Subject: Driverless low-lift pallet truck for 1,000 kg

Hello,

We fit out food and parcel warehouses. We need a small driverless truck with two forks, no mast and no tiller, that takes a pallet off the floor, carries it through the aisles and sets it down. We expect to order about 100 a year. It should be a mid-priced product.

The pallets are plastic, 1,200 mm deep and 1,000 mm wide, on nine feet with no boards below. The entries are 100 mm high and clear from 100 to 370 mm on each side of the middle. A pallet weighs up to 1,000 kg, centred 600 mm from the face it stops against and up to 50 mm off the middle. Its feet must come at least 80 mm off the floor, so that we can set it on low stands.

Over everything, the truck may be 1,900 mm long, 900 mm wide and 450 mm high, and weigh 300 kg. It must turn on the spot with a pallet inside a 3.6 m circle. Laden, it should reach 0.9 m/s.

Expect 15 pallets an hour, each 50 m laden and 50 m back empty. It should run 4 hours on a charge, on our 48 V standard, and last 500,000 lifts, with wear parts changed. Floors are indoor concrete with 2 mm steps. Water sometimes drips from the roof.

Our charging docks have two sprung contacts on the middle line, 83.5 and 108.5 mm above the floor, for 30 A. People walk in the aisles but not in the marked pallet lanes. ISO 3691-4 applies.

You have the usual workshop of a vehicle builder, with sheet metal, welding, machining, painting and electronics assembly, and outside suppliers for castings, mouldings, printing, hydraulics and drives.

Regards,
Purchasing

**Design reasoning**

**What a 100 mm entry and 300 kg leave open**

A counterbalanced truck would need about its payload again in ballast, which breaks the 300 kg limit. A flat carrier that drives wholly under the pallet must fit one 270 mm lane between its feet, and would lift it off centre. So the drive, battery and lift sit in a short body, and the forks stand on their own rollers.

The fork tops go down to 90 mm. Each fork is 220 mm wide, centred 233 mm from the middle, and so lies from 123 to 343 mm, inside the entry. It reaches 1,210 mm past the heel plate, which stops the pallet.

With the forks down and the rollers trailing in body-first travel, the load lies 917 mm behind the drive axle and the rollers 1,407 mm. The drive wheels then take 35% of the payload, 3.4 kN. At full lift, with the rollers pointing toward the body, the rollers take 74%, or 7.3 kN.

**Steering with rollers 1.4 m behind**

One steered wheel in the middle would allow fixed rollers. But a 200 x 50 mm wheel needs a 206 mm swing circle, and the lift needs 180 mm behind it. Together that is 386 mm, against the 305 mm body I can reach otherwise, and the front would stand on one point.

I use two driven wheels, 650 mm apart, which steer by their difference in speed. Fixed rollers would then have to slide sideways. Even at a friction of 0.3, 6.4 kN at 1.4 m asks for 2.7 kN m, and the motors give 1.04 kN m at peak (2 x 160 / 0.1 x 0.325).

So each fork has a bogie with two 60 mm nylon rollers that swivels on a vertical kingpin with 60 mm of trail. Its swing radius of 98 mm stays about 7 mm inside the cover's sides. Crowned treads lower the scrubbing. I estimate 0.3 kN m of yaw to swing both bogies, against 0.42 rated; this is to be tested.

**One cylinder lifts both ends**

Separate rams at the heel and under each fork would have to be kept in step, and the fork is only 75 mm deep. Instead, one cylinder lifts the heel. Bell cranks pull a rod through each fork, and the rod swings a pair of 150 mm roller arms down. Levelling links keep the kingpins upright. The upper links and cranks, all 140 mm long, form a parallelogram that keeps the forks level.

The forks rise 110 mm for 77.2 mm of stroke. Leverage is worst at the top, where a millimetre of stroke lifts 1.97 mm. Payload and fork frame weigh about 10.9 kN, so the ram needs 21.5 kN plus pivot friction. A 55 mm bore at 12 MPa gives 27.1 kN after 5% friction. An electric screw could do this, but its motor would swing with it in the tightest place; the pump can stand aside on a shelf, and its relief valve limits overload. At 2.8 l/min a full lift takes 3.9 s.

Each fork's pair of roller arms carries about 3.8 kN at pick-up, so its rod pulls 3.8 x 150 / 36 = 15.8 kN. A pallet 50 mm off the middle puts 61% on one fork and raises this to 19 kN, or about 122 MPa in the M16 thread. The threads are rolled and screwed into the eyes, so the rod itself has no weld.

**Two drives in the body's width**

Each side has a 750 W servo motor, a 30:1 reducer and a 200 mm polyurethane tyre. The motor's end stands 2 mm from the inner cheek and the axle cap 360 mm from the middle, which sets the 750 mm shell.

Rolling the 1,270 kg truck at 2% takes 250 N, and 0.5 m/s² takes 635 N more. That is 44 N m a wheel against 64 rated. At 3,000 rpm the truck does 1.05 m/s.

With the load off centre, one wheel carries about 2.6 kN. The wheel's middle overhangs the outer 6006 bearing by 21.5 mm, with 26 mm between bearings, so that bearing sees 4.7 kN. The axle has its own carrier, and the reducer gives only torque.

The carrier slides on two posts. Two springs give 410 N and push the wheel down into dips; between them the body rides on a rubber buffer, so grip grows with the payload. Two sprung castors only steady the front edge.

**Plates, welds and covers at 100 a year**

Tools for castings or pressings would not pay back at this number. Chassis and fork frame are laser-cut S355 plates, welded, then reamed in line for the pivots. That asks for flat pieces and access for the reamer. The fork frame is built on a 70 x 70 x 6 mm tube across the heel. Fork covers are 5 mm S235, folded. Skirt and deck are 3 mm DC01, and the shell is 2 mm.

Axles, hubs and posts are turned from C45, pins are ground shaft steel, and the drive carriers are milled from 6061 aluminium. Motors, reducers, hydraulics, battery, bearings, tyres, rollers and sensors are bought.

**Power, leads and stopping**

A 48 V, 23 Ah battery lies across the front. The two charging strips are dead off the dock. A steel stop behind them takes the dock's push.

Each fork's main lead runs through the heel beam and along the outer rail, away from the rod. Deck leads hang in loops and unplug. A gutter and foam strip along each side of the deck lead drips out behind the rear wall.

The brakes give 3 x 30 / 0.1 = 900 N a wheel, which stops the laden truck from 1.05 m/s in 0.39 m after they close. The scanner's field reaches 0.9 m at that speed. Forks first, the safety relay stops the truck if it exceeds 0.3 m/s. In turns on the spot the model still allows the wheels 0.3 m/s too, but the pallet's corners, 1.62 m out, move five times as fast, at 1.5 m/s. That limit must come down to 0.06 m/s before release (0.06 x 1.62 / 0.325 = 0.3 m/s).

**Building and servicing it**

The linkage and cylinder are pinned into the fork frame, which slides into the chassis and is pinned there. The drives go in from the sides, springs and posts drop in from above, and the motors are plugged through floor hatches. Controls, skirt, battery, shell, deck and fork covers follow.

Fuses, oil filler and the hand-lowering knob lie under the deck. A battery change needs the shell off, and a tyre change the skirt too.

**Check against the brief**

- Pallet entry: met, 10 mm below the 100 mm opening.
- Payload: to be tested. The ram gives 27.1 kN against 21.5 at full lift, which leaves 5.6 kN for pivot friction. Strength is also to be proved.
- Feet 80 mm up: not shown yet. They rise 100 mm before the forks sag; the sag of forks, linkage and pallet under full load has to be worked out and measured, and may take 20 mm.
- Length 1,900 mm: met, 1,725 at the worst lift height.
- Width 900 mm: met, 781 over the key and the opposite lamp.
- Height 450 mm: met, 405.
- Mass 300 kg: 270 estimated, to be weighed.
- Turning circle 3.6 m: met by geometry, 3.24 m over the pallet's corners. The swing of the bogies is to be tested.
- Speed 0.9 m/s: met, 1.05.
- Fifteen pallets an hour: to be tested. Each has 240 s; 100 m at 1.05 m/s takes 95 s, and the rest is for turning, at about 9 s a quarter turn, entering and lifting.
- Four hours at 48 V: to be tested. About 220 W on average uses 0.88 of 1.10 kWh.
- 500,000 lifts: to be tested. I estimate about 1 million for the heel welds. The axle bearings are wear parts: at full, off-centre load they last about 13,000 km, and the life asks for 25,000 km laden.
- Steps of 2 mm: to be tested. Rolling at 0.3 m/s the truck has 57 J, and lifting the rollers takes 14 J. From standstill against a step, the grip is marginal: the rollers ask for 2.7 kN (7 x 10.8 / 28), which is a friction of 0.52 on the drive wheels' 5.2 kN. The control must back off and take the step rolling; the model has no such routine yet.
- Dock contacts: met, strips at 83.5 and 108.5 mm. Their 6 mm² leads and 60 A diode suit the 30 A; whether the battery may be charged that fast is to be settled with its maker.
- Drips: to be tested.
- ISO 3691-4: missed in front and in turns, the rest to be assessed. The scanner looks out at about 330 mm and misses lower obstacles in front, even a person lying there. Nothing in the stop circuit sees people toward the forks; there the safeguards are low speed, lamps, a warning tone and the marked lanes. In a turn, though, forks and pallet sweep the aisle too. Before release the truck needs safety scanners low enough to catch the standard's lying test body, and placed to see anyone in the sweep; what a pallet hides from them has to be worked out. The model doesn't have these scanners yet; it still has only the one at about 330 mm.
- Mid-range price: not costed.

design.py (build123d, millimetres) builds the pieces and their assembly, and ends with product, the parts list, where each made piece names the folder of its shop programs. Its other words: bodies: what moves as one, the first standing still; joins: how the copies of a body hold; joints: a tree, each at 0 in the pose drawn; stops: copies that meet at the end of a range; loops: pins that close a linkage; couples: gears, screws, belts and cables; rolls: how it runs on the floor; springs: their two ends; cables: drawn only; order: each copy with the way it comes from, and how far; show: about six seconds of the product at work; along: threaded on before the wire is fixed; slings: cloth or cord fast to two bodies; carries: the load of its use; yearly: how many are made in a year; spec: the ratings, loads, sizes and flows of such a product; drives: what moves each axis; tools: tool points with their payload. Part 1 of 5:

FILE: design.py
"""Low fork pallet robot, 1,000 kg: two sprung drive wheels, a hydraulic lift with bell cranks, and swivelling load rollers.

x runs across, y from the front face to the fork tips, z up. Copy 1 of a pair is on the +x ("right") side.
"""
import math

from build123d import *


# Body
BODY_HALF, BODY_L = 375, 305
FRONT_HALF, CORNER_Y, SIDE_END_Y, REAR_HALF = 200, 73, 260, 330
DECK_Z, DECK_T, DECK_SEAM = 300, 3, 1
GUTTER_W, GUTTER_H, DECK_SEAL = 18, 9, (12, 7)
SHELL_Z, SHELL_T, SHELL_R, SHOULDER_DROP = 124, 2, 3, 18
NOTCH_FOOT_Y, NOTCH_TOP_Y, NOTCH_Z = 180, 205, 230
SKIRT_T, SKIRT_R, SKIRT_TOP, SKIRT_REAR_TOP, SKIRT_END_X = 3, 4, 138, 262, 292
SHELL_SCREW_X, SHELL_SCREW_Z = 177, 131
REAR_SCREW_X, REAR_SCREW_ZS = 308, (150, 248)
SHELL_PLAY, SHELL_SPACER = 1.5, 2  # between shell and skirt, at the sides and behind
TAB_W, TAB_L, TAB_T, TAB_HOLE = 24, 24, 6, 14
DECK_TAB_X, SKIRT_TAB_ALONG = 150, 122
GRILLE_X, GRILLE_Y, GRILLE_RADII, GRILLE_SLOT = 228, 82, (10, 21, 38), 3
SPEAKER_OFF, SPEAKER_CONE, SEAL_R, SEAL_T = 3, 50, 44, 1
PANEL_Y, PANEL_Z, PANEL_OPENING, PANEL_STUDS = 119, 225, (70, 42), 60
GAUGE_AT, GAUGE_D, KEY_AT, BUTTONS_AT = (-20, 0), 22, (7, 0), ((26, 10), (26, -10))
CONTACT_Z, CONTACT_PITCH, STRIP_L, STRIP_W, STRIP_T, STRIP_HOLES = 96, 25, 110, 13, 4, 90
BLOCK_FACE, BLOCK_L, BLOCK_T, BLOCK_HOLES, SLEEVE_D, SLEEVE_HOLE = (120, 46), 156, 9, 138, 8, 8.2
TERMINAL_SLOT, TERMINAL_SINK, DOCK_STOP_W, DOCK_STOP_GAP, BARRIER = 14, 4, 60, 1.2, (130, 36, 1.5)
LAMP_Z, LENS_H, LENS_T, LENS_L, LENS_RETURN, LAMP_ALONG = 111, 22, 6, 120, 24, 58
LAMP_BOARD, LAMP_HOLES, LED_PITCH, LED_COUNT, PCB_T = (104, 16), 72, 18, 6, 1.6

# Deck fittings
SCANNER_Y, SCANNER_D, SCANNER_H, SCANNER_HOLES, SCANNER_MID_Y, SCANNER_PLATE_T = 82, 80, 52, (94, 120), 104, 3
SCANNER_RAIL = (5, 60, 11)
HOOD_HALF, HOOD_FRONT, HOOD_BACK, HOOD_H, HOOD_WING, HOOD_DROOP = 36, 24, 210, 64, 24, 35
HOOD_T, HOOD_R, HOOD_SCREW_X, HOOD_SCREW_Y = 3, 4, 27, 226
CAMERA_Z, CAMERA_TAB_R, CAMERA_TAB_T, CAMERA_HOLES, CAMERA_TAB_HOLES, CAMERA_TAB_SCREW_Z = 382, 23, 3, 20, 24, 340
STOP_X, STOP_Y, STOP_BOX, STOP_HOLES, STOP_DEPTH = -84, 238, (72, 80, 66), 102, 47
RADIO_X, RADIO_Y, RADIO, RADIO_HOLES, RADIO_RIB_PITCH = 74, 235, (60, 88, 68), 100, 10
GLAND_D, DECK_LEAD, GLANDS_AT = 20, 6, {"scanner": (17, 192), "camera": (0, 250), "stop": (STOP_X - 6, STOP_Y), "client": (126, 250), "field": (-17, 192)}
AERIALS_AT, AERIAL_H, AERIAL_STUD = ((54, 182), (-92, 172)), 96, (6, 8)
COAX_AT, COAX_HOLE = (RADIO_X, 212), 14
FITTING_T, FITTING_R = 2, 2

# Chassis
BASE_Z, BASE_T, BASE_HALF, BASE_TONGUE_Y = 27, 10, 345, 322
HAND_HOLE_AT, HAND_HOLE, HATCH_LAP, HATCH_HOLES, HATCH_T = (178, 246), (154, 80), (12, 6), (166, 60), 2
CHEEK_T, INNER_CHEEK_X, OUTER_CHEEK_X, CHEEK_FRONT, CHEEK_BACK, INNER_CHEEK_TOP, OUTER_CHEEK_TOP = 10, 40, 70, 40, 272, 135, 272
SHELF_T, FRONT_SHELF_Z, FRONT_SHELF_HALF, SHELF_FRONT, SHELF_Z, SHELF_EDGE = 8, 80, 226, 112, 166, 297
WALL_Y, WALL_T, WALL_X0, WALL_X1, REAR_TIE, REAR_TIE_TOP = 292, 6, 98, 320, (232, 24, 6), 293

# Travel drive
WHEEL_D, WHEEL_W, WHEEL_Y, HUB_D, REDUCER_X, RATIO = 200, 50, 173, 150, 268, 30
CARRIER_T, CARRIER_HALF, CARRIER_LOW, CARRIER_EAR, CARRIER_EAR_TOP, NOSE_D, NOSE_END = 26, 46, -50, 85, 12, 70, 45
AXLE_BEARING, AXLE_BEARING_AT, NOSE_BORE = (30, 55, 13), (3, 29), 49
HUB_START, HUB_END, HUB_BORE, HUB_BOSS, HUB_DISH, HUB_PRESS, HUB_HOLE_D, TYRE_PRESS, RIM_START = 47, 84, 25, 50, 126, 0.04, 13, 0.22, 32
CAP_D, CAP_T, SPACER_D, COLLAR_D, AXLE_THREAD_L, END_FLOAT = 44, 8, 37, 36, 22, 0.2
AXLE_TAIL_D, AXLE_TAIL_L = 30, 38
KEY_W, KEY_H, KEY_L, KEY_DEPTH, KEYWAY_DEPTH, KEYS_AT = 8, 7, 32, 4, 3.3, (65, -19)  # DIN 6885
REDUCER_L, REDUCER_PCD, REDUCER_BORE, MOTOR_SIDE, MOTOR_PCD, MOTOR_L, BRAKE_L, ENCODER_L = 85, 100, 46, 80, 90, 85, 28, 18
POWER_PLUG_AT, SIGNAL_PLUG_AT, SIGNAL_PLUG = 45, 5, (12, 16, 10)
POST_D, POST_BUSH_D, POST_SPAN, DROOP, BUFFER_D = 16, 18, 140, 10, 25
POST_HEAD_D, POST_SOCKET, POST_SPIGOT_D, POST_PILOT, POST_THREAD_L, POST_WASHER = 24, (8, 6), 12, 6, 18, (6.4, 17, 3)
SPRING_WIRE, SPRING_D, SPRING_COILS, SPRING_FREE = 3, 23, 7, 68
CASTOR_X, CASTOR_Y, CASTOR_D, CASTOR_TRAIL, CASTOR_TRAVEL, CASTOR_HOLES, CASTOR_WELL = 160, 71, 50, 16, 8, (60, 50), 112

# Forks. Their sizes and those of the linkage hold with the forks down, when they go 10 mm under the 100 mm entry of a
# 1200 x 1000 nine-foot pallet (ISO 6780). They stand at RISE, the height at which the empty truck travels.
FORK_X, FORK_W, FORK_TOP, FORK_SKIRT_Z, FORK_END, RISE = 233, 220, 90, 15, 1700, 20
PAYLOAD_KG, LOAD_CENTRE = 1000, 600  # the load's middle, from the heel plate
FORK_START = BODY_L + 25  # a finger's room between fork and body
TAPER_L, TIP_W, NOSE_R, NOSE_Z, COVER_T, COVER_R = 160, 136, 20, 28, 5, 6
TIE_YS, TIE_SCREW_X = (560, 880, 1200), 55
FORK_LIGHT_Y, FORK_LIGHT_Z, FORK_LIGHT_L, FORK_LIGHT_HOLES, FORK_LIGHT_BODY, FORK_LIGHT_SOCKETS = 1337, 17, 210, 194, (180, 14, 18), (45, 9, 12)
TIP_SENSOR_Z, TIP_SENSOR_RECESS, TIP_SENSOR_L = 58, 1, 44
HEEL_HALF, HEEL_T, HEEL_TOP, PALLET_SENSOR_Z, SLING_AT, SLING_D = 115, 10, 150, 112, (85, 125), 25
RAIL_T, RAIL_IN, RAIL_LOW, RAIL_BELLY, RAIL_END, RAIL_FINGER_Z, TIE_W, TIE_T, PAD_T = 12, 78, 18, 10, 1450, 68, 40, 8, 10
SOLE_YS, SOLE_T = (490, 1040), 6
HORN_TOE, HORN_WEB_L, HEEL_GAP = 16, 86, 2  # how far each horn reaches under the heel beam; its web; between heel plate and fork cover
BEAM_Y, BEAM_W, BEAM_H, BEAM_WALL, BEAM_R, ROD_HOLE_D, ROD_HOLE_Z = 410, 70, 70, 6, 8, 37, 60
BEAM_GLAND_D, FORK_LEAD, CONDUIT_XS, CONDUIT_Z, RAIL_WINDOW_AT, CROSSING_AT = 16, 4, (87, 117), 66, (449, 55), (1140, 52)
CLIP_YS, CHEEK_CLIP_AT, BRIDGE_CLIP_AT = (520, 850, 1170, 1410, 1525), (264, 200), (78, 370)  # where the cables lie
CLIP_REACH, CLIP_WALL, CLIP_LEG = {4: 11, 9: 13}, 2.3, 1.8  # DIN 3016, band 12 wide: from the cable to the screw, round the cable, under the screw

# Lift linkage
LIFT, LINK_L, LINK_DOWN, LINK_T, LINK_R, GAP = 110, 140, 33, 15, 21, 2.5
CRANK_AT, HEAD_AT, FOOT_AT, ARM_AT = (360, 32), (305, 130), (125, 52), (1254, 62)  # y, z of the pivots
CRANK_LEVER, CRANK_LEVER_SKEW, ARM_L, ARM_TIP_R, ARM_LEVER, ARM_LEVER_SKEW = 35, 39, 150, 20, 36, 2
LEVEL_OFFSET, LEVEL_R, LEVEL_W = (-40, -34), 18, 16
TUBE_D, TUBE_BORE, BOSS_R, LINK_TUBE_D, LINK_BOSS_R, LEVER_T, LEVER_GAP, WELD_PLAY = 35, 24, 22, 40, 26, 10, 27, 0.3
CRANK_TUBE_D, CRANK_TUBE_FLAT, CRANK_TUBE_FLAT_R, CRANK_TUBE_BEVEL, SADDLE_R, SADDLE_WRAP = 45, 18, 2, 4, 28, 4
PIN_D, PIN_PLAY, PIN_END, PIN_SPARE = 22, 0.04, 3.5, 3
SHIM_T, SHIMS = 1.2, {22: 30, 16: 22}  # DIN 988: one lies behind each circlip, and is changed or left out as a weldment strays
BUSH_D, BUSH_FLANGE, BUSH_LEAD_IN, LONG_BUSH, BUSH_SEAT_L = 25, (32, 1.5), 1.5, 20, 21
ROD_D, ROD_PITCH, ROD_BUSH_D, ROD_ENGAGED, COUPLING_L, ROD_THREAD_LS = 16, 2, 18, 22, 48, (28, 60)
ROD_EYE_R, ROD_EYE_T, ROD_EYE_L, ROD_NECK, ROD_SHANK_D, ROD_EYE_THREAD_L = 15, 25, 50, 18, 24, 26
CYLINDER_BORE, CYLINDER_D, RAM_D, BARREL_L, PORT_AT, PORT_ANGLE, PUMP_LITRES = 55, 65, 30, 168, (48, 40), 55, 2.8
RELIEF_MPA = 12
CYLINDER_STROKE, PISTON_CLEAR, SWITCH_REACH, TRAVEL_SWITCH_REACH, SWITCH_GAP = 80, 2.5, 70, 38, 2
APRON_W, APRON_T, APRON_R, APRON_HEM, APRON_BELLY, APRON_ALONG, APRON_HOLES, APRON_BAR = 190, 0.5, 2, 24, (363, 246), 70, 40, (16, 4)

KINGPIN_BACK, BOGIE_TRAIL, BOGIE_CHEEK_T, BOGIE_PLATE, BOGIE_PLATE_Z, BOGIE_PLATE_T, BOGIE_PLATE_BORE, BOGIE_TONGUE = 116, 60, 12, (150, 158), 63.5, 20, 91, 102
BOGIE_SHOULDER, BOGIE_TOE, BOGIE_TOE_H = 90, 82, 8  # where the plate's front edge sits in the cheeks
KINGPIN_BEARING, KINGPIN_BEARING_Z, KINGPIN_RACE_D, KINGPIN_PCDS, KINGPIN_BEARING_SINK = (55, 120, 15), 62, 85, (65, 105), (9.5, 5.4)
KINGPIN_D, KINGPIN_T, KINGPIN_SPIGOT_L, KINGPIN_WEB, KINGPIN_WEB_R = 76, 10, 4, 15, 18
ROLLER_D, ROLLER_W, ROLLER_CROWN, ROLLER_BEARING, ROLLER_SHIM, ROLLER_PRESS, SEAT_PRESS = 60, 30, 300, (20, 42, 12), 2, 0.04, 0.01
# DIN 471: groove, thickness, lug height, back, plier hole, lug width, gap, grams
CIRCLIPS = {16: (15.2, 1, 3.7, 2.2, 1.7, 3.4, 3.3, 0.76), 20: (19, 1.2, 4, 2.6, 2, 4, 3.6, 1.3), 22: (21, 1.2, 4.2, 2.8, 2, 4, 3.6, 1.5)}

# Supply and controls
BATTERY, BATTERY_Y, BATTERY_SCREW, BATTERY_SOCKET_AT, BATTERY_SOCKET = (430, 84, 182), 68, (243, 82), (100, 60), (40, 44, 14)
PACK_X, PACK_Y, PACK_SCREWS, PACK_H, VALVE_AT, PRESSURE_SENSOR_AT = -108, 203, ((12, -43), (12, 52)), 88, (-19, 10), (-19, 48)
SERVO_X, SERVO_Z, SERVO, SERVO_HOLES, SERVO_PLUG_PITCH = 180, 90, (140, 32, 90), (124, 70), 17
SERVO_PLUGS = ("encoder", "plus", "logic", "motor", "bus", "stop", "speed", "minus")
FUSE_X, CONTACTOR_XS, DIODE_X, RESERVE_X, CONTACTOR_Y, CONTACTOR_HOLES = 100, (146, 184), 222, 256, 148, 56
MINUS_AT, BUS_BAR_W, BUS_BAR_T, RESISTOR_AT, RESISTOR_HOLES, RESERVE = (284, 190), 14, 3, (150, 200), 48, (30, 40, 60)
CONVERTER_X, RELAY_X, REAR_ROW_Y, REAR_ROW_HOLES, RELAY_ROWS = 164, 240, 268, 64, (12, 28, 44)
SHELF_SLOT_AT, SHELF_SLOT, SHELF_NOTCH, LEAD_SOCKETS_AT = (190, 233), (120, 24), (114, 222), ((197, 258), (225, 258))
PLATE_AT, PLATE, PLATE_HOLES, PLATE_T, PLATE_RISE = (204, 205), (176, 172), (160, 158), 6, 70
COMPUTER_AT, COMPUTER, COMPUTER_HOLES = (0, -48), (116, 76, 30), (130, 40)
IO_AT, IO_BOARD, IO_HOLES, IO_RISE = (-4, 46), (130, 72), (120, 62), 8
IO_PLUGS = {name: (x, y) for y, row in (
    (-29, {"left speaker": -50, "left lamp": -42, "valve": -33, "logic": -23, "computer": -10, "relay": 6, "stop supply": 20, "dock": 32, "battery": 47}),
    (-3, {"supply": -57}), (15, {"pallet": -52, "pressure": -38}),
    (29, {"left fork": -48, "right fork": -34, "low switch": -21, "travel switch": -10, "high switch": 1, "right speaker": 11, "right lamp": 21, "panel": 40})) for name, x in row.items()}

LEAD_IN = 0.5
EDGE_BREAK = 0.3  # brushed onto the cut edges of the large plates and covers
CLEAR = {3: 3.4, 4: 4.5, 5: 5.5, 6: 6.6, 8: 9}
CLINCH_HOLE = 5.4  # self-clinching nut M4

# Worked out from the sizes above
SIDES = (1, -1)
WHEEL_Z = WHEEL_D / 2
SHELL_TOP = DECK_Z - DECK_T
GUTTER_X, GUTTER_Z, GUTTER_YS = FRONT_HALF - GUTTER_W, SHELL_TOP + SHELL_T - GUTTER_H, (SHELL_T + WELD_PLAY, BODY_L - SHELL_T - FITTING_R)
SLOPE = math.degrees(math.atan2(SHOULDER_DROP, BODY_HALF - FRONT_HALF))
FACET = math.degrees(math.atan2(CORNER_Y, BODY_HALF - FRONT_HALF))
SKIRT_IN, SKIRT_BACK = SHELL_T + SKIRT_T, BODY_L - SHELL_T - SHELL_SPACER
SHELF_TOP = SHELF_Z + SHELF_T
DOCK_STOP_BACK, BARRIER_Z = SKIRT_IN + BLOCK_T + DOCK_STOP_GAP + SHELF_T, FRONT_SHELF_Z + SHELF_T + 1
POST_X = REDUCER_X + CARRIER_T / 2
POST_L = SHELF_TOP - BASE_Z + POST_PILOT
SPRING_L, BUFFER_H = SHELF_Z - WHEEL_Z - CARRIER_EAR_TOP, SHELF_Z - WHEEL_Z - CARRIER_HALF
RIM_END = RIM_START + WHEEL_W
FRAME_TOP = FORK_TOP - COVER_T
TAPER_Y = FORK_END - TAPER_L
RAIL_OUT = RAIL_IN + RAIL_T
BEAM_HALF, BEAM_LOW = FORK_X + RAIL_IN, FRAME_TOP - BEAM_H
BEAM_MID = (BEAM_Y + BEAM_W / 2, FRAME_TOP - BEAM_H / 2)
BRIDGE_HALF = FORK_X - FORK_W / 2 + COVER_T + COVER_R
HEEL_Y = BEAM_Y + BEAM_W + HEEL_T
HORN_X = INNER_CHEEK_X + CHEEK_T - LINK_T
LINK_X = INNER_CHEEK_X + CHEEK_T + GAP
LINK_OUT, CHEEK_OUT = LINK_X + LINK_T, OUTER_CHEEK_X + CHEEK_T
CRANK_TUBE_L = BEAM_HALF - GAP - LINK_X
ARM_HALF = RAIL_IN - PAD_T - GAP
BOGIE_HALF = ARM_HALF - LINK_T - GAP


def polar(start, length, angle):
    return start[0] + length * math.cos(math.radians(angle)), start[1] + length * math.sin(math.radians(angle))


def heading(a, b):
    return math.degrees(math.atan2(b[1] - a[1], b[0] - a[0]))


def link_angle(rise):
    """How the links slope from the chassis to the forks."""
    return math.degrees(math.asin(rise / LINK_L - math.sin(math.radians(LINK_DOWN))))


def lifted(point, rise=RISE):
    """Where a point of the forks stands at that rise."""
    return polar(polar(point, LINK_L, 180 - LINK_DOWN), LINK_L, link_angle(rise))


LOWER_AT, UPPER_AT = polar(CRANK_AT, LINK_L, 180 - LINK_DOWN), polar(HEAD_AT, LINK_L, 180 - LINK_DOWN)
LEVEL_AT = (ARM_AT[0] + LEVEL_OFFSET[0], ARM_AT[1] + LEVEL_OFFSET[1])
LINK_ANGLE, ARM_ANGLE = 180 + link_angle(RISE), -math.degrees(math.asin(RISE / ARM_L))
CRANK_LEVER_ANGLE, ARM_LEVER_ANGLE = 90 - CRANK_LEVER_SKEW + LINK_DOWN + link_angle(RISE), ARM_LEVER_SKEW - 90 + ARM_ANGLE
CRANK_PIVOT, HEAD_PIVOT, ARM_PIVOT, LEVEL_PIVOT = (lifted(point) for point in (CRANK_AT, HEAD_AT, ARM_AT, LEVEL_AT))
ROD_FRONT, ROD_REAR = polar(CRANK_PIVOT, CRANK_LEVER, CRANK_LEVER_ANGLE), polar(ARM_PIVOT, ARM_LEVER, ARM_LEVER_ANGLE)
ROD_ANGLE, ROD_SPAN = heading(ROD_FRONT, ROD_REAR), math.dist(ROD_FRONT, ROD_REAR)
ROD_START = ROD_EYE_L - ROD_ENGAGED
ROD_L = round((ROD_SPAN - COUPLING_L) / 2 + ROD_ENGAGED - ROD_START)
ARM_TIP, LEVEL_TIP = polar(ARM_PIVOT, ARM_L, ARM_ANGLE), polar(LEVEL_PIVOT, ARM_L, ARM_ANGLE)
KINGPIN_Y, KINGPIN_Z = ARM_TIP[0] + KINGPIN_BACK, KINGPIN_BEARING_Z - KINGPIN_T
ROLLER_AT, ROLLER_IN = (KINGPIN_Y + BOGIE_TRAIL, ROLLER_D / 2), KINGPIN_WEB / 2 + ROLLER_SHIM
CYLINDER_ANGLE, CYLINDER_CLOSED = heading(FOOT_AT, HEAD_PIVOT), math.dist(FOOT_AT, HEAD_AT)
RAM_OUT, RAM_OUT_TOP = (math.dist(FOOT_AT, lifted(HEAD_AT, rise)) - CYLINDER_CLOSED for rise in (RISE, LIFT))
# Each lift switch looks at the upper link's leading edge, where this stands with the forks down, at travel height and up
SWITCHES_AT = [polar(polar(UPPER_AT, reach, link_angle(rise)), LINK_BOSS_R - (LINK_BOSS_R - LINK_R) * reach / LINK_L, link_angle(rise) + way * 90)
               for rise, reach, way in ((0, SWITCH_REACH, -1), (RISE, TRAVEL_SWITCH_REACH, 1), (LIFT, SWITCH_REACH, 1))]
HORN_TOP = (HEAD_AT[0] + BOSS_R, HEAD_AT[1] + BOSS_R)  # at full lift a finger's room stays under the deck and the rear tie (ISO 13854)
HORN_FOOT = (BEAM_Y, FRAME_TOP)
HORN_SLOPE = heading(HORN_FOOT, HORN_TOP)
PLAN = [(FRONT_HALF, 0), (BODY_HALF, CORNER_Y), (BODY_HALF, SIDE_END_Y), (REAR_HALF, BODY_L)]

X, Y, Z = Vector(1, 0, 0), Vector(0, 1, 0), Vector(0, 0, 1)
UP = (Align.CENTER, Align.CENTER, Align.MIN)
DOWN = (Align.CENTER, Align.CENTER, Align.MAX)


def facing(point, way, across=None):
    """A place whose z points the given way."""
    return Location(Plane(point, across or (Y if abs(Vector(way).X) > 0.9 else X), way))


def swung(x, pivot, angle=0):
    """The place of a link that lies along its own y, turned up about its pivot."""
    return Pos(x, *pivot) * Rot(angle, 0, 0)


def both_halves(points):
    return [(-x, *rest) for x, *rest in reversed(points)] + list(points)


def corners(size, middle=(0, 0)):
    return [(middle[0] + i * size[0] / 2, middle[1] + j * size[1] / 2) for i in SIDES for j in SIDES]


def shifted(path, by):
    """A path of straight lines, moved to its left: all by one amount, or each line by its own."""
    bys = by if isinstance(by, list) else [by] * (len(path) - 1)
    lines = [(heading(a, b), amount) for a, b, amount in zip(path, path[1:], bys)]
    moved = []
    for point, (way, before), (onward, after) in zip(path, lines[:1] + lines, lines + lines[-1:]):
        turn = math.radians(onward - way)
        moved.append(polar(polar(point, before, way + 90), (before * math.cos(turn) - after) / math.sin(turn) if turn else 0, way))
    return moved


def band(path, t, r):
    """The section of a strip that is bent to the left along a path, which is its outside; r is the inside radius."""
    inside = shifted(path, t)
    with BuildSketch() as section:
        with BuildLine():
            FilletPolyline(*path, radius=r + t)
            FilletPolyline(*inside, radius=r)
            Line(path[0], inside[0])
            Line(path[-1], inside[-1])
        make_face()
    return section.sketch


def plate_outline(points, r=4):
    """A polygon with rounded corners; a third number gives one corner a radius of its own."""
    with BuildSketch() as outline:
        Polygon(*[p[:2] for p in points], align=None)
        for p in points:
            if radius := p[2] if len(p) > 2 else r:
                fillet(outline.vertices().sort_by_distance((*p[:2], 0))[0], radius)
    return outline.sketch


def lever_outline(length, r0, r1, d0, d1):
    """Two eyes along x, joined by their tangents."""
    angle = math.degrees(math.acos((r0 - r1) / length))
    with BuildSketch() as outline:
        with BuildLine():
            upper = Line(polar((0, 0), r0, angle), polar((length, 0), r1, angle))
            lower = Line(polar((0, 0), r0, -angle), polar((length, 0), r1, -angle))
            ThreePointArc(upper @ 0, (-r0, 0), lower @ 0)
            ThreePointArc(upper @ 1, (length + r1, 0), lower @ 1)
        make_face()
        Circle(d0 / 2, mode=Mode.SUBTRACT)
        with Locations((length, 0)):
            Circle(d1 / 2, mode=Mode.SUBTRACT)
    return outline.sketch


def turned(points):
    """Half the section of a round piece, from (diameter, z) pairs."""
    with BuildSketch(Plane.XZ) as section:
        Polygon(*[(d / 2, z) for d, z in points], align=None)
    return section.sketch


def mouths(builder, *diameters):
    """The edges of the reamed holes, which get a lead-in."""
    return builder.edges().filter_by(GeomType.CIRCLE).filter_by(lambda edge: edge.is_closed and round(2 * edge.radius, 2) in diameters)


def cut_edges(builder, t):
    """The edges that the laser leaves along a sheet's outline and cut-outs, on both faces; holes for screws and pins are left out."""
    rims = {face: set(face.edges()) for face in builder.faces()}

    def square(edge):
        one, other = (face.normal_at(edge @ 0.5) for face, rim in rims.items() if edge in rim)
        return one.get_angle(other) > 1

    skins = [face for face in rims if face.area > t * face.outer_wire().length / 2]
    return ShapeList(edge for face in skins for edge in face.edges() if not (edge.is_closed and edge.radius < PIN_D) and square(edge))


def beyond_bend(root, angle, r, along=0):
    """The inner face of a flange. root: x along the bend's start, y out of the sheet's edge, z to the inside of the bend."""
    sin, cos = math.sin(math.radians(angle)), math.cos(math.radians(angle))
    y_dir, z_dir = root.y_dir * cos + root.z_dir * sin, root.z_dir * cos - root.y_dir * sin
    return Plane(root.from_local_coords((0, r * sin, r - r * cos)) + y_dir * along, root.x_dir, z_dir)


def reverse_bend(face, t):
    """The root of a bend that goes the other way."""
    return Plane(face.origin - face.z_dir * t, -face.x_dir, -face.z_dir)


def flange(root, angle, t, r, outline):
    """A bend and the flat beyond it; the outline starts and ends on the bend."""
    x0, x1 = outline[0][0], outline[-1][0]
    with BuildPart() as leg:
        with BuildSketch(Plane(root.origin, root.x_dir, -root.y_dir)):
            Polygon((x0, 0), (x0, -t), (x1, -t), (x1, 0), align=None)
        revolve(axis=Axis(root.from_local_coords((0, 0, r)), root.x_dir), revolution_arc=angle)
        with BuildSketch(beyond_bend(root, angle, r)):
            Polygon(*outline, align=None)
        extrude(amount=-t)
    return leg.part


def square_leg(half, length):
    return [(-half, 0), (-half, length), (half, length), (half, 0)]


def ring(bore, outside, length):
    with BuildPart() as part:
        with BuildSketch():
            Circle(outside / 2)
            Circle(bore / 2, mode=Mode.SUBTRACT)
        extrude(amount=length)
    return part.part


SKIRT_INSETS = [SHELL_T + SHELL_PLAY] * 3 + [SHELL_T + SHELL_SPACER]
SKIRT_PATH = shifted(both_halves([*PLAN, (SKIRT_END_X, BODY_L)]), [*reversed(SKIRT_INSETS), SHELL_T, *SKIRT_INSETS])
SKIRT_CORNER = SKIRT_PATH[-4]


def on_facet(side, along, z, out=0):
    """A place on the skirt's slanting face, measured from its outer corner; its z points outward."""
    x, y = polar(polar(SKIRT_CORNER, along, 180 + FACET), out, FACET - 90)
    a = math.radians(FACET)
    return facing((side * x, y, z), (side * math.sin(a), -math.cos(a), 0), (side * math.cos(a), math.sin(a), 0))


def shoulder_plane(side=1):
    """The underside of a shoulder, from its inner front corner."""
    a = math.radians(SLOPE)
    return Plane((side * FRONT_HALF, 0, SHELL_TOP), (math.cos(a), 0, -side * math.sin(a)), (side * math.sin(a), 0, math.cos(a)))


SKIRT_TABS = [Pos(on_facet(s, SKIRT_TAB_ALONG, BASE_Z, -SKIRT_T).position) * Rot(0, 0, s * FACET) for s in SIDES]
DECK_TABS = [Pos(s * DECK_TAB_X, y, SHELL_TOP - TAB_T) * Rot(0, 0, turn) for y, turn in ((SHELL_T, 0), (WALL_Y, 180)) for s in SIDES]
SKIRT_TAB_HOLES, DECK_TAB_HOLES = ([tuple((place * Pos(0, TAB_HOLE, 0)).position)[:2] for place in places] for places in (SKIRT_TABS, DECK_TABS))
POSTS_AT = [(POST_X, WHEEL_Y + s * POST_SPAN / 2) for s in SIDES]
HATCH_SCREWS_AT = [point for s in SIDES for point in corners(HATCH_HOLES, (s * HAND_HOLE_AT[0], HAND_HOLE_AT[1]))]
BUS_XS = (FUSE_X, *CONTACTOR_XS, DIODE_X)
SWITCHGEAR_HOLES = [(x, y + s * CONTACTOR_HOLES / 2) for x, y in [*[(x, CONTACTOR_Y) for x in (*BUS_XS, RESERVE_X)], MINUS_AT] for s in SIDES] + [
    (x + s * span / 2, y) for x, y, span in ((CONVERTER_X, REAR_ROW_Y, REAR_ROW_HOLES), (RELAY_X, REAR_ROW_Y, REAR_ROW_HOLES), (*RESISTOR_AT, RESISTOR_HOLES)) for s in SIDES]
BUS_AT = (CONTACTOR_Y + 11, SHELF_TOP + 52)
PACK_HOLES = [(PACK_X + x, PACK_Y + y) for x, y in PACK_SCREWS]
SCANNER_SCREWS_AT = corners(SCANNER_HOLES, (0, SCANNER_MID_Y))
HOOD_SCREWS_AT = [(s * HOOD_SCREW_X, HOOD_SCREW_Y) for s in SIDES]
STOP_SCREWS_AT = [(STOP_X, STOP_Y + s * STOP_HOLES / 2) for s in SIDES]
RADIO_SCREWS_AT = [(RADIO_X, RADIO_Y + s * RADIO_HOLES / 2) for s in SIDES]
DECK_NUTS_AT = SCANNER_SCREWS_AT + HOOD_SCREWS_AT + STOP_SCREWS_AT + RADIO_SCREWS_AT


# Chassis: one MIG weldment

def make_base_plate(brushed=True):
    """Its tongue is the forks' bottom stop, and hangs on both rear walls. The hand holes lie under the plugs of the motors and their drives."""
    edge = [(FRONT_HALF - 6, SKIRT_IN), (BASE_HALF, 68), (BASE_HALF, WHEEL_Y - 80), (SHELF_EDGE, WHEEL_Y - 80), (SHELF_EDGE, WHEEL_Y + 80),
            (BASE_HALF, WHEEL_Y + 80), (BASE_HALF, 278), (WALL_X1 + 3, WALL_Y + WALL_T), (WALL_X0 + 50, WALL_Y + WALL_T), (HORN_X + LINK_T + 20, BASE_TONGUE_Y)]
    with BuildPart() as base:
        with BuildSketch():
            add(plate_outline(both_halves(edge), 5))
            with Locations(*[(s * CASTOR_X, CASTOR_Y) for s in SIDES]):
                Circle(CASTOR_WELL / 2, mode=Mode.SUBTRACT)
            with Locations(*[(s * HAND_HOLE_AT[0], HAND_HOLE_AT[1]) for s in SIDES]):
                RectangleRounded(*HAND_HOLE, 20, mode=Mode.SUBTRACT)
            for d, holes in ((POST_SPIGOT_D, both_halves(POSTS_AT)), (5, SKIRT_TAB_HOLES), (4, HATCH_SCREWS_AT)):
                with Locations(*holes):
                    Circle(d / 2, mode=Mode.SUBTRACT)
        extrude(amount=-BASE_T)
        chamfer(mouths(base, POST_SPIGOT_D, 5).filter_by_position(Axis.Z, -BASE_T - 1, -1), LEAD_IN)
        if brushed:
            chamfer(cut_edges(base, BASE_T), EDGE_BREAK)
    return base.part


def make_floor_hatch():
    with BuildPart() as hatch:
        with BuildSketch():
            RectangleRounded(HAND_HOLE[0] + 2 * HATCH_LAP[0], HAND_HOLE[1] + 2 * HATCH_LAP[1], 6)
            with GridLocations(*HATCH_HOLES, 2, 2):
                Circle(CLEAR[4] / 2, mode=Mode.SUBTRACT)
        extrude(amount=-HATCH_T)
    return hatch.part


def make_inner_cheek():
    cable_way = [(184, BASE_Z, 0), (184, BASE_Z + 20), (222, BASE_Z + 20), (222, BASE_Z, 0)]
    with BuildPart() as cheek:
        with BuildSketch(Plane.YZ):
            add(plate_outline([(CHEEK_FRONT, BASE_Z, 0), *cable_way, (CHEEK_BACK, BASE_Z, 0), (CHEEK_BACK, INNER_CHEEK_TOP, 20),
                               (SHELF_FRONT, INNER_CHEEK_TOP, 20), (SHELF_FRONT, FRONT_SHELF_Z, 0), (CHEEK_FRONT, FRONT_SHELF_Z, 0)], 6))
            with Locations(FOOT_AT, LOWER_AT):
                Circle(PIN_D / 2, mode=Mode.SUBTRACT)
        extrude(amount=CHEEK_T)
        chamfer(mouths(cheek, PIN_D), LEAD_IN)
    return cheek.part


def make_outer_cheek():
    half, top = MOTOR_SIDE / 2 + 4, WHEEL_Z + MOTOR_SIDE / 2 + 10
    arch = [(FOOT_AT[0] - 18, BASE_Z, 0), (FOOT_AT[0] - 18, 70), (WHEEL_Y - half, 76), (WHEEL_Y - half, top), (WHEEL_Y + half, top), (WHEEL_Y + half, BASE_Z, 0)]
    with BuildPart() as cheek:
        with BuildSketch(Plane.YZ):
            add(plate_outline([(CHEEK_FRONT, BASE_Z, 0), *arch, (CHEEK_BACK, BASE_Z, 0), (CHEEK_BACK, OUTER_CHEEK_TOP, 12), (183, OUTER_CHEEK_TOP, 12),
                               (SHELF_FRONT, SHELF_TOP + 8, 12), (SHELF_FRONT, FRONT_SHELF_Z, 0), (CHEEK_FRONT, FRONT_SHELF_Z, 0)], 6))
            with Locations(LOWER_AT, UPPER_AT):
                Circle(PIN_D / 2, mode=Mode.SUBTRACT)
            with Locations(*SWITCHES_AT):  # M12 x 1 for the lift switches
                Circle(12 / 2, mode=Mode.SUBTRACT)
            with Locations(*LEAD_SOCKETS_AT):  # M16 x 1.5
                Circle(16 / 2, mode=Mode.SUBTRACT)
            with Locations((CHEEK_CLIP_AT[0] - CLIP_REACH[9], CHEEK_CLIP_AT[1])):
                Circle(5 / 2, mode=Mode.SUBTRACT)
        extrude(amount=CHEEK_T)
        chamfer(mouths(cheek, PIN_D), LEAD_IN)
    return cheek.part


def make_front_shelf():
    """It is notched for the charging terminals; the nose between them backs the dock stop."""
    nose = [(DOCK_STOP_W / 2, DOCK_STOP_BACK, 0), (DOCK_STOP_W / 2, 32)]
    with BuildPart() as shelf:
        with BuildSketch():
            add(plate_outline(both_halves([*nose, (BLOCK_L / 2 + 4, 32), (BLOCK_L / 2 + 4, 8), (FRONT_HALF - 4, 8), (FRONT_SHELF_HALF, 21), (FRONT_SHELF_HALF, SHELF_FRONT, 0)])))
        extrude(amount=SHELF_T)
        with Locations(*[(x, y, SHELF_T) for s in SIDES for x, y in corners(CASTOR_HOLES, (s * CASTOR_X, CASTOR_Y))]):
            CounterSinkHole(CLEAR[6] / 2, 1.12 * 6, counter_sink_angle=90)
    return shelf.part


def make_dock_stop():
    """Stands close behind the contact block: under the dock's push the skirt springs in, until the block bears on it. It is welded to the shelf from below."""
    with BuildPart() as stop:
        with BuildSketch(Plane.XZ):
            add(plate_outline(both_halves([(DOCK_STOP_W / 2, BASE_Z, 0), (DOCK_STOP_W / 2, CONTACT_Z + BLOCK_FACE[1] / 2)])))
        extrude(amount=SHELF_T)
    return stop.part


def make_terminal_barrier():
    """Insulates the battery's case from the charging terminals."""
    with BuildPart() as barrier:
        with BuildSketch():
            RectangleRounded(*BARRIER[:2], 4, align=(Align.CENTER, Align.MIN))
        extrude(amount=-BARRIER[2])
    return barrier.part


def make_shelf_stay():
    with BuildPart() as stay:
        with BuildSketch(Plane.YZ):
            add(plate_outline([(26, BASE_Z), (SHELF_FRONT, BASE_Z), (SHELF_FRONT, SHELF_Z), (64, SHELF_Z), (26, FRONT_SHELF_Z + SHELF_T + 4, 8)], 0))
        extrude(amount=SHELF_T)
    return stay.part


def side_shelf(tapped, slot):
    inner, ear = CHEEK_OUT, FRONT_SHELF_HALF - 4
    back = [(SHELF_NOTCH[0], WALL_Y, 0), SHELF_NOTCH, (inner, SHELF_NOTCH[1], 0)] if slot else [(inner, WALL_Y, 0)]
    with BuildPart() as shelf:
        with BuildSketch():
            add(plate_outline([(inner, SHELF_FRONT, 0), (ear, SHELF_FRONT), (ear, 62), (SHELF_EDGE, 62, 20), (SHELF_EDGE, WALL_Y, 0), *back]))
            with Locations(*POSTS_AT):
                Circle(POST_HEAD_D / 2, mode=Mode.SUBTRACT)
            for d, holes in [(8, [BATTERY_SCREW]), tapped]:
                with Locations(*holes):
                    Circle(d / 2, mode=Mode.SUBTRACT)
            if slot:
                with Locations(SHELF_SLOT_AT):
                    SlotOverall(*SHELF_SLOT, mode=Mode.SUBTRACT)
        extrude(amount=SHELF_T)
        chamfer(mouths(shelf, POST_HEAD_D), LEAD_IN)
    return shelf.part


def make_switchgear_shelf():
    return side_shelf((4, SWITCHGEAR_HOLES + corners(PLATE_HOLES, PLATE_AT)), slot=True)


def make_pump_shelf():
    """Drawn like the other shelf, and welded in upside down."""
    return side_shelf((6, [(-x, y) for x, y in PACK_HOLES]), slot=False)


def make_rear_wall():
    with BuildPart() as wall:
        with BuildSketch(Plane.XZ):
            add(plate_outline([(WALL_X0, BASE_Z, 0), (WALL_X1, BASE_Z, 0), (WALL_X1, 280), (GUTTER_X - 2, GUTTER_Z - 2), (GUTTER_X - 8, SHELL_TOP), (WALL_X0, SHELL_TOP)], 3))
            with Locations(*corners(SERVO_HOLES, (SERVO_X, SERVO_Z))):
                Circle(CLEAR[4] / 2, mode=Mode.SUBTRACT)
            with Locations(*[(REAR_SCREW_X, z) for z in REAR_SCREW_ZS]):
                Circle(5 / 2, mode=Mode.SUBTRACT)
        extrude(amount=WALL_T / 2, both=True)
    return wall.part


def make_rear_tie():
    """Joins the two rear walls over the lift, and holds the apron, so that the deck comes off alone."""
    with BuildPart() as tie:
        Box(*REAR_TIE, align=(Align.CENTER, Align.MAX, Align.MAX))
    return tie.part


def tab(hole):
    with BuildPart() as lug:
        with BuildSketch():
            add(plate_outline(both_halves([(TAB_W / 2, 0, 0), (TAB_W / 2, TAB_L)]), 6))
            with Locations((0, TAB_HOLE)):
                Circle(hole / 2, mode=Mode.SUBTRACT)
        extrude(amount=TAB_T)
    return lug.part


def make_tab():
    return tab(5)


def make_skirt_tab():
    return tab(CLEAR[5])


# Drive unit: z runs outward along the axle from the reducer's face, y is up

CARRIER_OUTLINE = both_halves([(CARRIER_EAR, CARRIER_LOW, 2), (CARRIER_EAR, CARRIER_EAR_TOP, 2), (CARRIER_HALF, CARRIER_EAR_TOP, 9), (CARRIER_HALF, CARRIER_HALF, 2)])
CARRIER_SEAT, CARRIER_SINK_D, CARRIER_SINK, BUFFER_THREAD_L = AXLE_BEARING_AT[1] + AXLE_BEARING[2], 11, 7, 10


def make_drive_carrier():
    bore = AXLE_BEARING[1]
    with BuildPart() as carrier:
        extrude(plate_outline(CARRIER_OUTLINE), CARRIER_T, dir=Z)
        Cylinder(NOSE_D / 2, NOSE_END, align=UP)
        revolve(turned([(0, 0), (bore + 2 * LEAD_IN, 0), (bore, LEAD_IN), (bore, CARRIER_SEAT), (NOSE_BORE, CARRIER_SEAT), (NOSE_BORE, NOSE_END), (0, NOSE_END)]), Axis.Z, mode=Mode.SUBTRACT)
        with Locations((0, 0, CARRIER_T)):
            with PolarLocations(REDUCER_PCD / 2, 4, 45):
                CounterBoreHole(CLEAR[6] / 2, CARRIER_SINK_D / 2, CARRIER_SINK)
        with Locations(*[facing((s * POST_SPAN / 2, CARRIER_EAR_TOP, CARRIER_T / 2), Y) for s in SIDES]):
            CounterSinkHole(POST_BUSH_D / 2, POST_BUSH_D / 2 + LEAD_IN, counter_sink_angle=90)
        with Locations(facing((0, CARRIER_HALF, CARRIER_T / 2), Y)):  # M6 for the load buffer
            Hole(6 / 2, BUFFER_THREAD_L)
    return carrier.part


def axle_profile():
    """From the reducer's end over the collar to the wheel's end. The bearing seat is k5, the hub is pressed on, and the reducer slides on."""
    journal, collar, step, end = AXLE_BEARING[0] + SEAT_PRESS, AXLE_BEARING_AT[0], HUB_START - 1, HUB_END - 0.5
    tail, seat = AXLE_TAIL_D - 0.03, HUB_BORE + HUB_PRESS
    return [(tail - 2, -AXLE_TAIL_L), (tail, 1 - AXLE_TAIL_L), (tail, 0), (COLLAR_D, 0), (COLLAR_D, collar), (journal, collar), (journal, step - LEAD_IN),
            (journal - 2 * LEAD_IN, step), (seat, step), (seat, end - LEAD_IN), (seat - 2 * LEAD_IN, end)]


KEY_SEATS = list(zip((HUB_BORE, AXLE_TAIL_D), KEYS_AT))


def make_drive_axle():
    end = axle_profile()[-1][1]
    with BuildPart() as axle:
        revolve(turned([(0, -AXLE_TAIL_L), *axle_profile(), (0, end)]), Axis.Z)
        with Locations((0, 0, end)):
            Hole(8 / 2, AXLE_THREAD_L)
        for d, z in KEY_SEATS:
            with BuildSketch(Plane((d / 2 - KEY_DEPTH, 0, z), Z, X)):
                SlotOverall(KEY_L, KEY_W)
            extrude(amount=KEY_H, mode=Mode.SUBTRACT)
    return axle.part


SPACER_BORE, SPACER_L, HUB_SPACER_L = AXLE_BEARING[0] + 0.2, AXLE_BEARING_AT[1] - AXLE_BEARING_AT[0] - AXLE_BEARING[2], HUB_START - CARRIER_SEAT


def make_bearing_spacer():
    return ring(SPACER_BORE, SPACER_D, SPACER_L)


def make_hub_spacer():
    return ring(SPACER_BORE, SPACER_D, HUB_SPACER_L)


HUB_SEAT, HUB_KEYWAY = HUB_D + TYRE_PRESS, HUB_BORE / 2 + KEYWAY_DEPTH


def make_wheel_hub():
    """Seat for a press-on tyre 200 x 50 / 150; keyway to DIN 6885. The four holes let the reducer's screws through, and take a puller."""
    with BuildPart() as hub:
        revolve(turned([(HUB_BORE + 2 * LEAD_IN, HUB_START), (HUB_DISH - 8, HUB_START), (HUB_DISH, HUB_START - 4), (HUB_DISH, RIM_START), (HUB_SEAT - 2, RIM_START), (HUB_SEAT, RIM_START + 1),
                        (HUB_SEAT, RIM_END - 1), (HUB_SEAT - 2, RIM_END), (HUB_BOSS, RIM_END), (HUB_BOSS, HUB_END - 1), (HUB_BOSS - 2, HUB_END), (HUB_BORE, HUB_END), (HUB_BORE, HUB_START + LEAD_IN)]), Axis.Z)
        with Locations((0, 0, HUB_START)):
            Box(HUB_KEYWAY, KEY_W, HUB_END - HUB_START, align=(Align.MIN, Align.CENTER, Align.MIN), mode=Mode.SUBTRACT)
        with PolarLocations(REDUCER_PCD / 2, 4, 45):
            Hole(HUB_HOLE_D / 2)
    return hub.part


def make_axle_cap():
    with BuildPart() as cap:
        Cylinder(CAP_D / 2, CAP_T, align=UP)
        chamfer(cap.edges().group_by(Axis.Z)[-1], 1)
        with Locations((0, 0, CAP_T)):
            CounterSinkHole(CLEAR[8] / 2, 1.12 * 8, counter_sink_angle=90)
    return cap.part


def post_profile():
    """From the spigot, which stands in the base plate, to the head, which fills the shelf and presses the spring down."""
    spigot, d, head, neck = POST_SPIGOT_D - 2 * PIN_PLAY, POST_D - PIN_PLAY, POST_HEAD_D - 2 * PIN_PLAY, POST_L - SHELF_T
    return [(spigot - 2, 0), (spigot, 1), (spigot, POST_PILOT), (d - 2 * LEAD_IN, POST_PILOT), (d, POST_PILOT + LEAD_IN), (d, neck),
            (head - 2 * LEAD_IN, neck), (head, neck + LEAD_IN), (head, POST_L - LEAD_IN), (head - 2 * LEAD_IN, POST_L)]


def make_guide_post():
    flats, depth = POST_SOCKET
    with BuildPart() as post:
        revolve(turned([(0, POST_THREAD_L), (6, POST_THREAD_L), (6, 0), *post_profile(), (flats, POST_L), (flats, POST_L - depth), (0, POST_L - depth - 0.3 * flats)]), Axis.Z)
        with BuildSketch(Plane.XY.offset(POST_L)):
            RegularPolygon(flats / 2, 6, major_radius=False)
        extrude(amount=-depth, mode=Mode.SUBTRACT)
    return post.part


def make_suspension_spring():
    return ring(SPRING_D - 2 * SPRING_WIRE, SPRING_D, SPRING_L)


# Fork frame: one MIG weldment

def make_heel_beam():
    """Rectangular hollow section 70 x 70 x 6; the fork cables enter it through two glands M16 x 1.5.
    Horns, rails and heel plate get 5 mm fillets; the grooves that its round corners leave there are welded full, and ground flush on top."""
    with BuildPart() as beam:
        with BuildSketch(Plane.YZ):
            RectangleRounded(BEAM_W, BEAM_H, BEAM_R)
            RectangleRounded(BEAM_W - 2 * BEAM_WALL, BEAM_H - 2 * BEAM_WALL, BEAM_R - BEAM_WALL, mode=Mode.SUBTRACT)
        extrude(amount=BEAM_HALF, both=True)
        with Locations(*[facing((s * FORK_X, -BEAM_W / 2, ROD_HOLE_Z - BEAM_MID[1]), -Y) for s in SIDES]):
            Hole(ROD_HOLE_D / 2)
        with Locations(*[facing((x, -BEAM_W / 2, CONDUIT_Z - BEAM_MID[1]), -Y) for x in CONDUIT_XS]):
            Hole(BEAM_GLAND_D / 2, 2 * BEAM_WALL)
    return beam.part

def make_heel_plate():
    """The pallet stops against it. The two eyes take a sling or a tow rope. Its wings run under the fork covers, and brace the inner rails' roots."""
    wing, wing_top = FORK_X - RAIL_OUT, FRAME_TOP - HEEL_GAP
    with BuildPart() as plate:
        with BuildSketch(Plane.XZ):
            add(plate_outline(both_halves([(wing, BEAM_LOW, 0), (wing, wing_top, 0), (HEEL_HALF, wing_top, 5), (HEEL_HALF, HEEL_TOP, 25)])))
            with Locations(*both_halves([SLING_AT])):
                Circle(SLING_D / 2, mode=Mode.SUBTRACT)
            with Locations((0, PALLET_SENSOR_Z)):  # M18 x 1
                Circle(18 / 2, mode=Mode.SUBTRACT)
        extrude(amount=HEEL_T)
    return plate.part


def make_horn():
    """Its flat heel rests on the base plate when the forks are down. Its toe follows the beam's corner, and is fillet welded all round."""
    front, step = HEAD_AT[0] - BOSS_R, BASE_TONGUE_Y + 6
    toe = [(BEAM_Y + HORN_TOE, RAIL_BELLY, 0), (BEAM_Y + HORN_TOE, BEAM_LOW, 0), (BEAM_Y, BEAM_LOW, BEAM_R)]
    with BuildPart() as horn:
        with BuildSketch(Plane.YZ):
            add(plate_outline([(WALL_Y + 6, BASE_Z, 8), (step, BASE_Z, 4), (step + 12, RAIL_BELLY, 8), *toe, (*HORN_FOOT, 0), HORN_TOP,
                               (front, HORN_TOP[1]), (front, HEAD_AT[1] - BOSS_R)], 20))
            with Locations(CRANK_AT, HEAD_AT):
                Circle(PIN_D / 2, mode=Mode.SUBTRACT)
        extrude(amount=LINK_T)
        chamfer(mouths(horn, PIN_D), LEAD_IN)
    return horn.part


def make_horn_web():
    """Its lower edge meets the bridge plate, and the V between them is welded full."""
    with BuildPart() as web:
        Box(2 * HORN_X, HORN_WEB_L, SHELF_T, align=(Align.CENTER, Align.MIN, Align.MIN))
        with Locations(*[(s * APRON_HOLES / 2, APRON_ALONG, 0) for s in SIDES]):
            Hole(5 / 2)
    return web.part


def make_apron():
    """Keeps dirt out of the opening between the horns and the deck. It hangs almost straight with the forks down, and folds as they rise."""
    top, foot = REAR_TIE_TOP + APRON_T / 2, polar(lifted(HORN_FOOT), APRON_T / 2, HORN_SLOPE - 90)
    with BuildPart() as apron:
        with BuildSketch(Plane.YZ):
            with BuildLine():
                FilletPolyline((WALL_Y - REAR_TIE[1], top), (BODY_L, top), APRON_BELLY, *[polar(foot, APRON_ALONG + s * APRON_HEM / 2, HORN_SLOPE) for s in SIDES], radius=APRON_R + APRON_T / 2)
            trace(line_width=APRON_T)
        extrude(amount=APRON_W / 2, both=True)
        with Locations(*[swung(s * APRON_HOLES / 2, polar(foot, APRON_ALONG, HORN_SLOPE), HORN_SLOPE) for s in SIDES]):
            Cylinder(CLEAR[5] / 2, 2, mode=Mode.SUBTRACT)
    return apron.part


def make_apron_bar():
    with BuildPart() as bar:
        with BuildSketch():
            RectangleRounded(APRON_W, APRON_BAR[0], 4)
            with GridLocations(APRON_HOLES, 0, 2, 1):
                Circle(CLEAR[5] / 2, mode=Mode.SUBTRACT)
        extrude(amount=APRON_BAR[1])
    return bar.part


def make_bridge_plate():
    """Welded to the horns and their web all round its slot, it leads their push into the beam's top."""
    slot = HORN_X + LINK_T + 0.2
    with BuildPart() as bridge:
        with BuildSketch():
            add(plate_outline(both_halves([(slot, BEAM_Y, 0), (slot, FORK_START), (BRIDGE_HALF, FORK_START), (BRIDGE_HALF, BEAM_Y + BEAM_W)]), 3))
            with Locations((BRIDGE_CLIP_AT[0] + CLIP_REACH[4], BRIDGE_CLIP_AT[1])):
                Circle(5 / 2, mode=Mode.SUBTRACT)
        extrude(amount=COVER_T)
    return bridge.part


def rail(start, heel, brushed):
    """Its last stretch is a finger under the cover, below which the rollers swing round."""
    end = TAPER_Y - 5
    front = [(start, RAIL_BELLY, 8), (500, RAIL_BELLY), (530, RAIL_LOW)] if heel else [(start, RAIL_LOW, 0)]
    with BuildPart() as bar:
        with BuildSketch(Plane.YZ):
            add(plate_outline([*front, (1150, RAIL_LOW), (1180, RAIL_BELLY), (RAIL_END, RAIL_BELLY, 6), (RAIL_END, RAIL_FINGER_Z, 10), (end, RAIL_FINGER_Z, 4),
                               (end, FRAME_TOP, 4), (start, FRAME_TOP, 5 * heel)], 20))
            with Locations(ARM_AT, LEVEL_AT, *[CRANK_AT] * heel):
                Circle(PIN_D / 2, mode=Mode.SUBTRACT)
            with Locations(*[(FORK_LIGHT_Y + s * FORK_LIGHT_HOLES / 2, FORK_LIGHT_Z) for s in SIDES]):
                Circle(4 / 2, mode=Mode.SUBTRACT)
            with Locations(CROSSING_AT):  # the lead to the inner light, with its M8 plug
                Circle(14 / 2, mode=Mode.SUBTRACT)
            if heel:
                with Locations(*[(y, CONDUIT_Z + CLIP_REACH[4]) for y in CLIP_YS]):
                    Circle(5 / 2, mode=Mode.SUBTRACT)
                with Locations(RAIL_WINDOW_AT):  # the fork's cable leaves the beam here
                    RectangleRounded(36, 24, 10, mode=Mode.SUBTRACT)
        extrude(amount=RAIL_T)
        chamfer(mouths(bar, PIN_D), LEAD_IN)
        if brushed:
            chamfer(cut_edges(bar, RAIL_T), EDGE_BREAK)
    return bar.part


def make_outer_rail(brushed=True):
    return rail(FORK_START + 4, heel=True, brushed=brushed)


def make_inner_rail(brushed=True):
    return rail(BEAM_Y + BEAM_W, heel=False, brushed=brushed)


def make_pivot_pad():
    with BuildPart() as pad:
        extrude(Plane.YZ * lever_outline(math.dist(ARM_AT, LEVEL_AT), BOSS_R, LEVEL_R, PIN_D, PIN_D), PAD_T, dir=X)
        chamfer(mouths(pad, PIN_D), LEAD_IN)
    return pad.part


def make_fork_sole(brushed=True):
    """Joins the rails below, which stiffens the low fork and guards the pull rod."""
    with BuildPart() as sole:
        Box(2 * RAIL_IN, SOLE_YS[1] - SOLE_YS[0], SOLE_T, align=(Align.CENTER, Align.MIN, Align.MIN))
        if brushed:
            chamfer(cut_edges(sole, SOLE_T), EDGE_BREAK)
    return sole.part


def make_fork_tie():
    with BuildPart() as tie:
        Box(2 * RAIL_IN, TIE_W, TIE_T, align=DOWN)
        with GridLocations(2 * TIE_SCREW_X, 0, 2, 1):
            Hole(5 / 2)
    return tie.part


# Fork covers: x from the fork's middle

NOSE_PATH = [(FORK_W / 2, TAPER_Y), (TIP_W / 2, FORK_END), (-TIP_W / 2, FORK_END), (-FORK_W / 2, TAPER_Y)]


def make_right_fork_cover(brushed=True):
    """Its sides are butt welded to the nose band, which so carries the tip. They are notched for the lights."""
    flat, end, inner_start = FORK_W / 2 - COVER_T - COVER_R, TAPER_Y - 1.5, HEEL_Y + HEEL_GAP
    nose = polar(NOSE_PATH[0], 3.5, heading(*NOSE_PATH[:2]))
    depth, relief = FRAME_TOP - COVER_R - FORK_SKIRT_Z, flat - COVER_T
    outer = [(flat, FORK_START), (flat, end), (relief, end), (relief, nose[1]), nose, (*NOSE_PATH[1], NOSE_R + COVER_T)]
    inner = [(-x, *rest) for x, *rest in reversed(outer[1:])] + [(-flat, inner_start), (-relief, inner_start), (-relief, inner_start - COVER_T), (1 - flat, inner_start - COVER_T), (1 - flat, FORK_START)]
    lit, half = FRAME_TOP - COVER_R - FORK_LIGHT_Z - FORK_LIGHT_BODY[1] / 2 - 2, FORK_LIGHT_BODY[0] / 2 + 2
    side = [(FORK_LIGHT_Y - half, depth), (FORK_LIGHT_Y - half, lit), (FORK_LIGHT_Y + half, lit), (FORK_LIGHT_Y + half, depth), (end, depth), (end, 0)]
    with BuildPart() as cover:
        with BuildSketch():
            add(plate_outline(outer + inner, 0))
        extrude(amount=COVER_T)
        add(flange(Plane((flat, 0, 0), Y, -Z), 90, COVER_T, COVER_R, [(FORK_START, 0), (FORK_START, depth), *side]))
        add(flange(Plane((-flat, 0, 0), -Y, -Z), 90, COVER_T, COVER_R, [*[(-y, down) for y, down in reversed(side)], (-inner_start, depth), (-inner_start, 0)]))
        with Locations(*[(s * TIE_SCREW_X, y, COVER_T) for y in TIE_YS for s in SIDES]):
            CounterSinkHole(CLEAR[5] / 2, 1.12 * 5, COVER_T, counter_sink_angle=90)
        if brushed:
            chamfer(cut_edges(cover, COVER_T), EDGE_BREAK)
    return cover.part


def make_left_fork_cover(brushed=True):
    return mirror(make_right_fork_cover(brushed), Plane.YZ)


def make_nose_band(brushed=True):
    with BuildPart() as nose:
        extrude(band(NOSE_PATH, COVER_T, NOSE_R), FRAME_TOP - NOSE_Z, dir=-Z)
        with Locations(facing((0, FORK_END, TIP_SENSOR_Z - FRAME_TOP), Y)):  # M18 x 1 for the tip sensor
            Hole(18 / 2)
        if brushed:
            chamfer(cut_edges(nose, COVER_T), EDGE_BREAK)
    return nose.part


# Linkage: each link lies along y from its pivot, and is thick along x

def link_plate(outline, t):
    with BuildPart() as link:
        extrude(Plane.YZ * outline, t, dir=X)
        for d, lead_in in ((BUSH_D, BUSH_LEAD_IN), (ROD_BUSH_D, LEAD_IN), (ROD_D, LEAD_IN)):
            if mouths(link, d):
                chamfer(mouths(link, d), lead_in)
    return link.part


def make_upper_link():
    """Both are welded to one tube, which keeps the forks from rolling against the body."""
    return link_plate(lever_outline(LINK_L, LINK_R, LINK_BOSS_R, BUSH_D, LINK_TUBE_D + WELD_PLAY), LINK_T)


def make_crank_arm():
    return link_plate(lever_outline(LINK_L, BOSS_R, LINK_R, TUBE_D + WELD_PLAY, BUSH_D), LINK_T)


def make_crank_lever():
    """A saddle on the tube, so that nothing hangs below it. Fillet welded on both faces, but not beside the pin's shim or the tube's flat."""
    with BuildSketch() as outline:
        add(lever_outline(CRANK_LEVER, SADDLE_R, ROD_EYE_R, CRANK_TUBE_D + WELD_PLAY, ROD_D))
        split(bisect_by=Plane.YZ.offset(-SADDLE_WRAP))
    return link_plate(outline.sketch, LEVER_T)


def make_roller_arm():
    with BuildSketch() as outline:
        add(lever_outline(ARM_L, BOSS_R, ARM_TIP_R, TUBE_D + WELD_PLAY, BUSH_D))
        with Locations((ARM_L + LEVEL_OFFSET[0], LEVEL_OFFSET[1])):  # room for the levelling link's eye
            Circle(LEVEL_R + 3, mode=Mode.SUBTRACT)
    return link_plate(outline.sketch, LINK_T)


def make_arm_lever():
    return link_plate(lever_outline(ARM_LEVER, BOSS_R, ROD_EYE_R, TUBE_D + WELD_PLAY, ROD_D), LEVER_T)


def make_levelling_link():
    with BuildSketch() as outline:
        Rectangle(ARM_L, LEVEL_W, align=(Align.MIN, Align.CENTER))
        with Locations((0, 0), (ARM_L, 0)):
            Circle(LEVEL_R)
        fillet(outline.vertices().filter_by(lambda v: abs(abs(v.Y) - LEVEL_W / 2) < 0.01), 8)
        with Locations((0, 0), (ARM_L, 0)):
            Circle(BUSH_D / 2, mode=Mode.SUBTRACT)
    return link_plate(outline.sketch, LINK_T)


def rod_eye_blank():
    """The pin lies along x, and the shank along z."""
    with BuildPart() as blank:
        with BuildSketch(Plane.YZ):
            Circle(ROD_EYE_R)
            Rectangle(ROD_EYE_T, ROD_EYE_L, align=(Align.CENTER, Align.MIN))
            Circle(ROD_BUSH_D / 2, mode=Mode.SUBTRACT)
        extrude(amount=ROD_EYE_T / 2, both=True)
        chamfer(mouths(blank, ROD_BUSH_D), LEAD_IN)
    return blank.part


ROD_SHANK = [(ROD_SHANK_D - 2, ROD_EYE_L), (ROD_SHANK_D, ROD_EYE_L - 1), (ROD_SHANK_D, ROD_NECK + 3), (1.5 * ROD_EYE_T, ROD_NECK)]
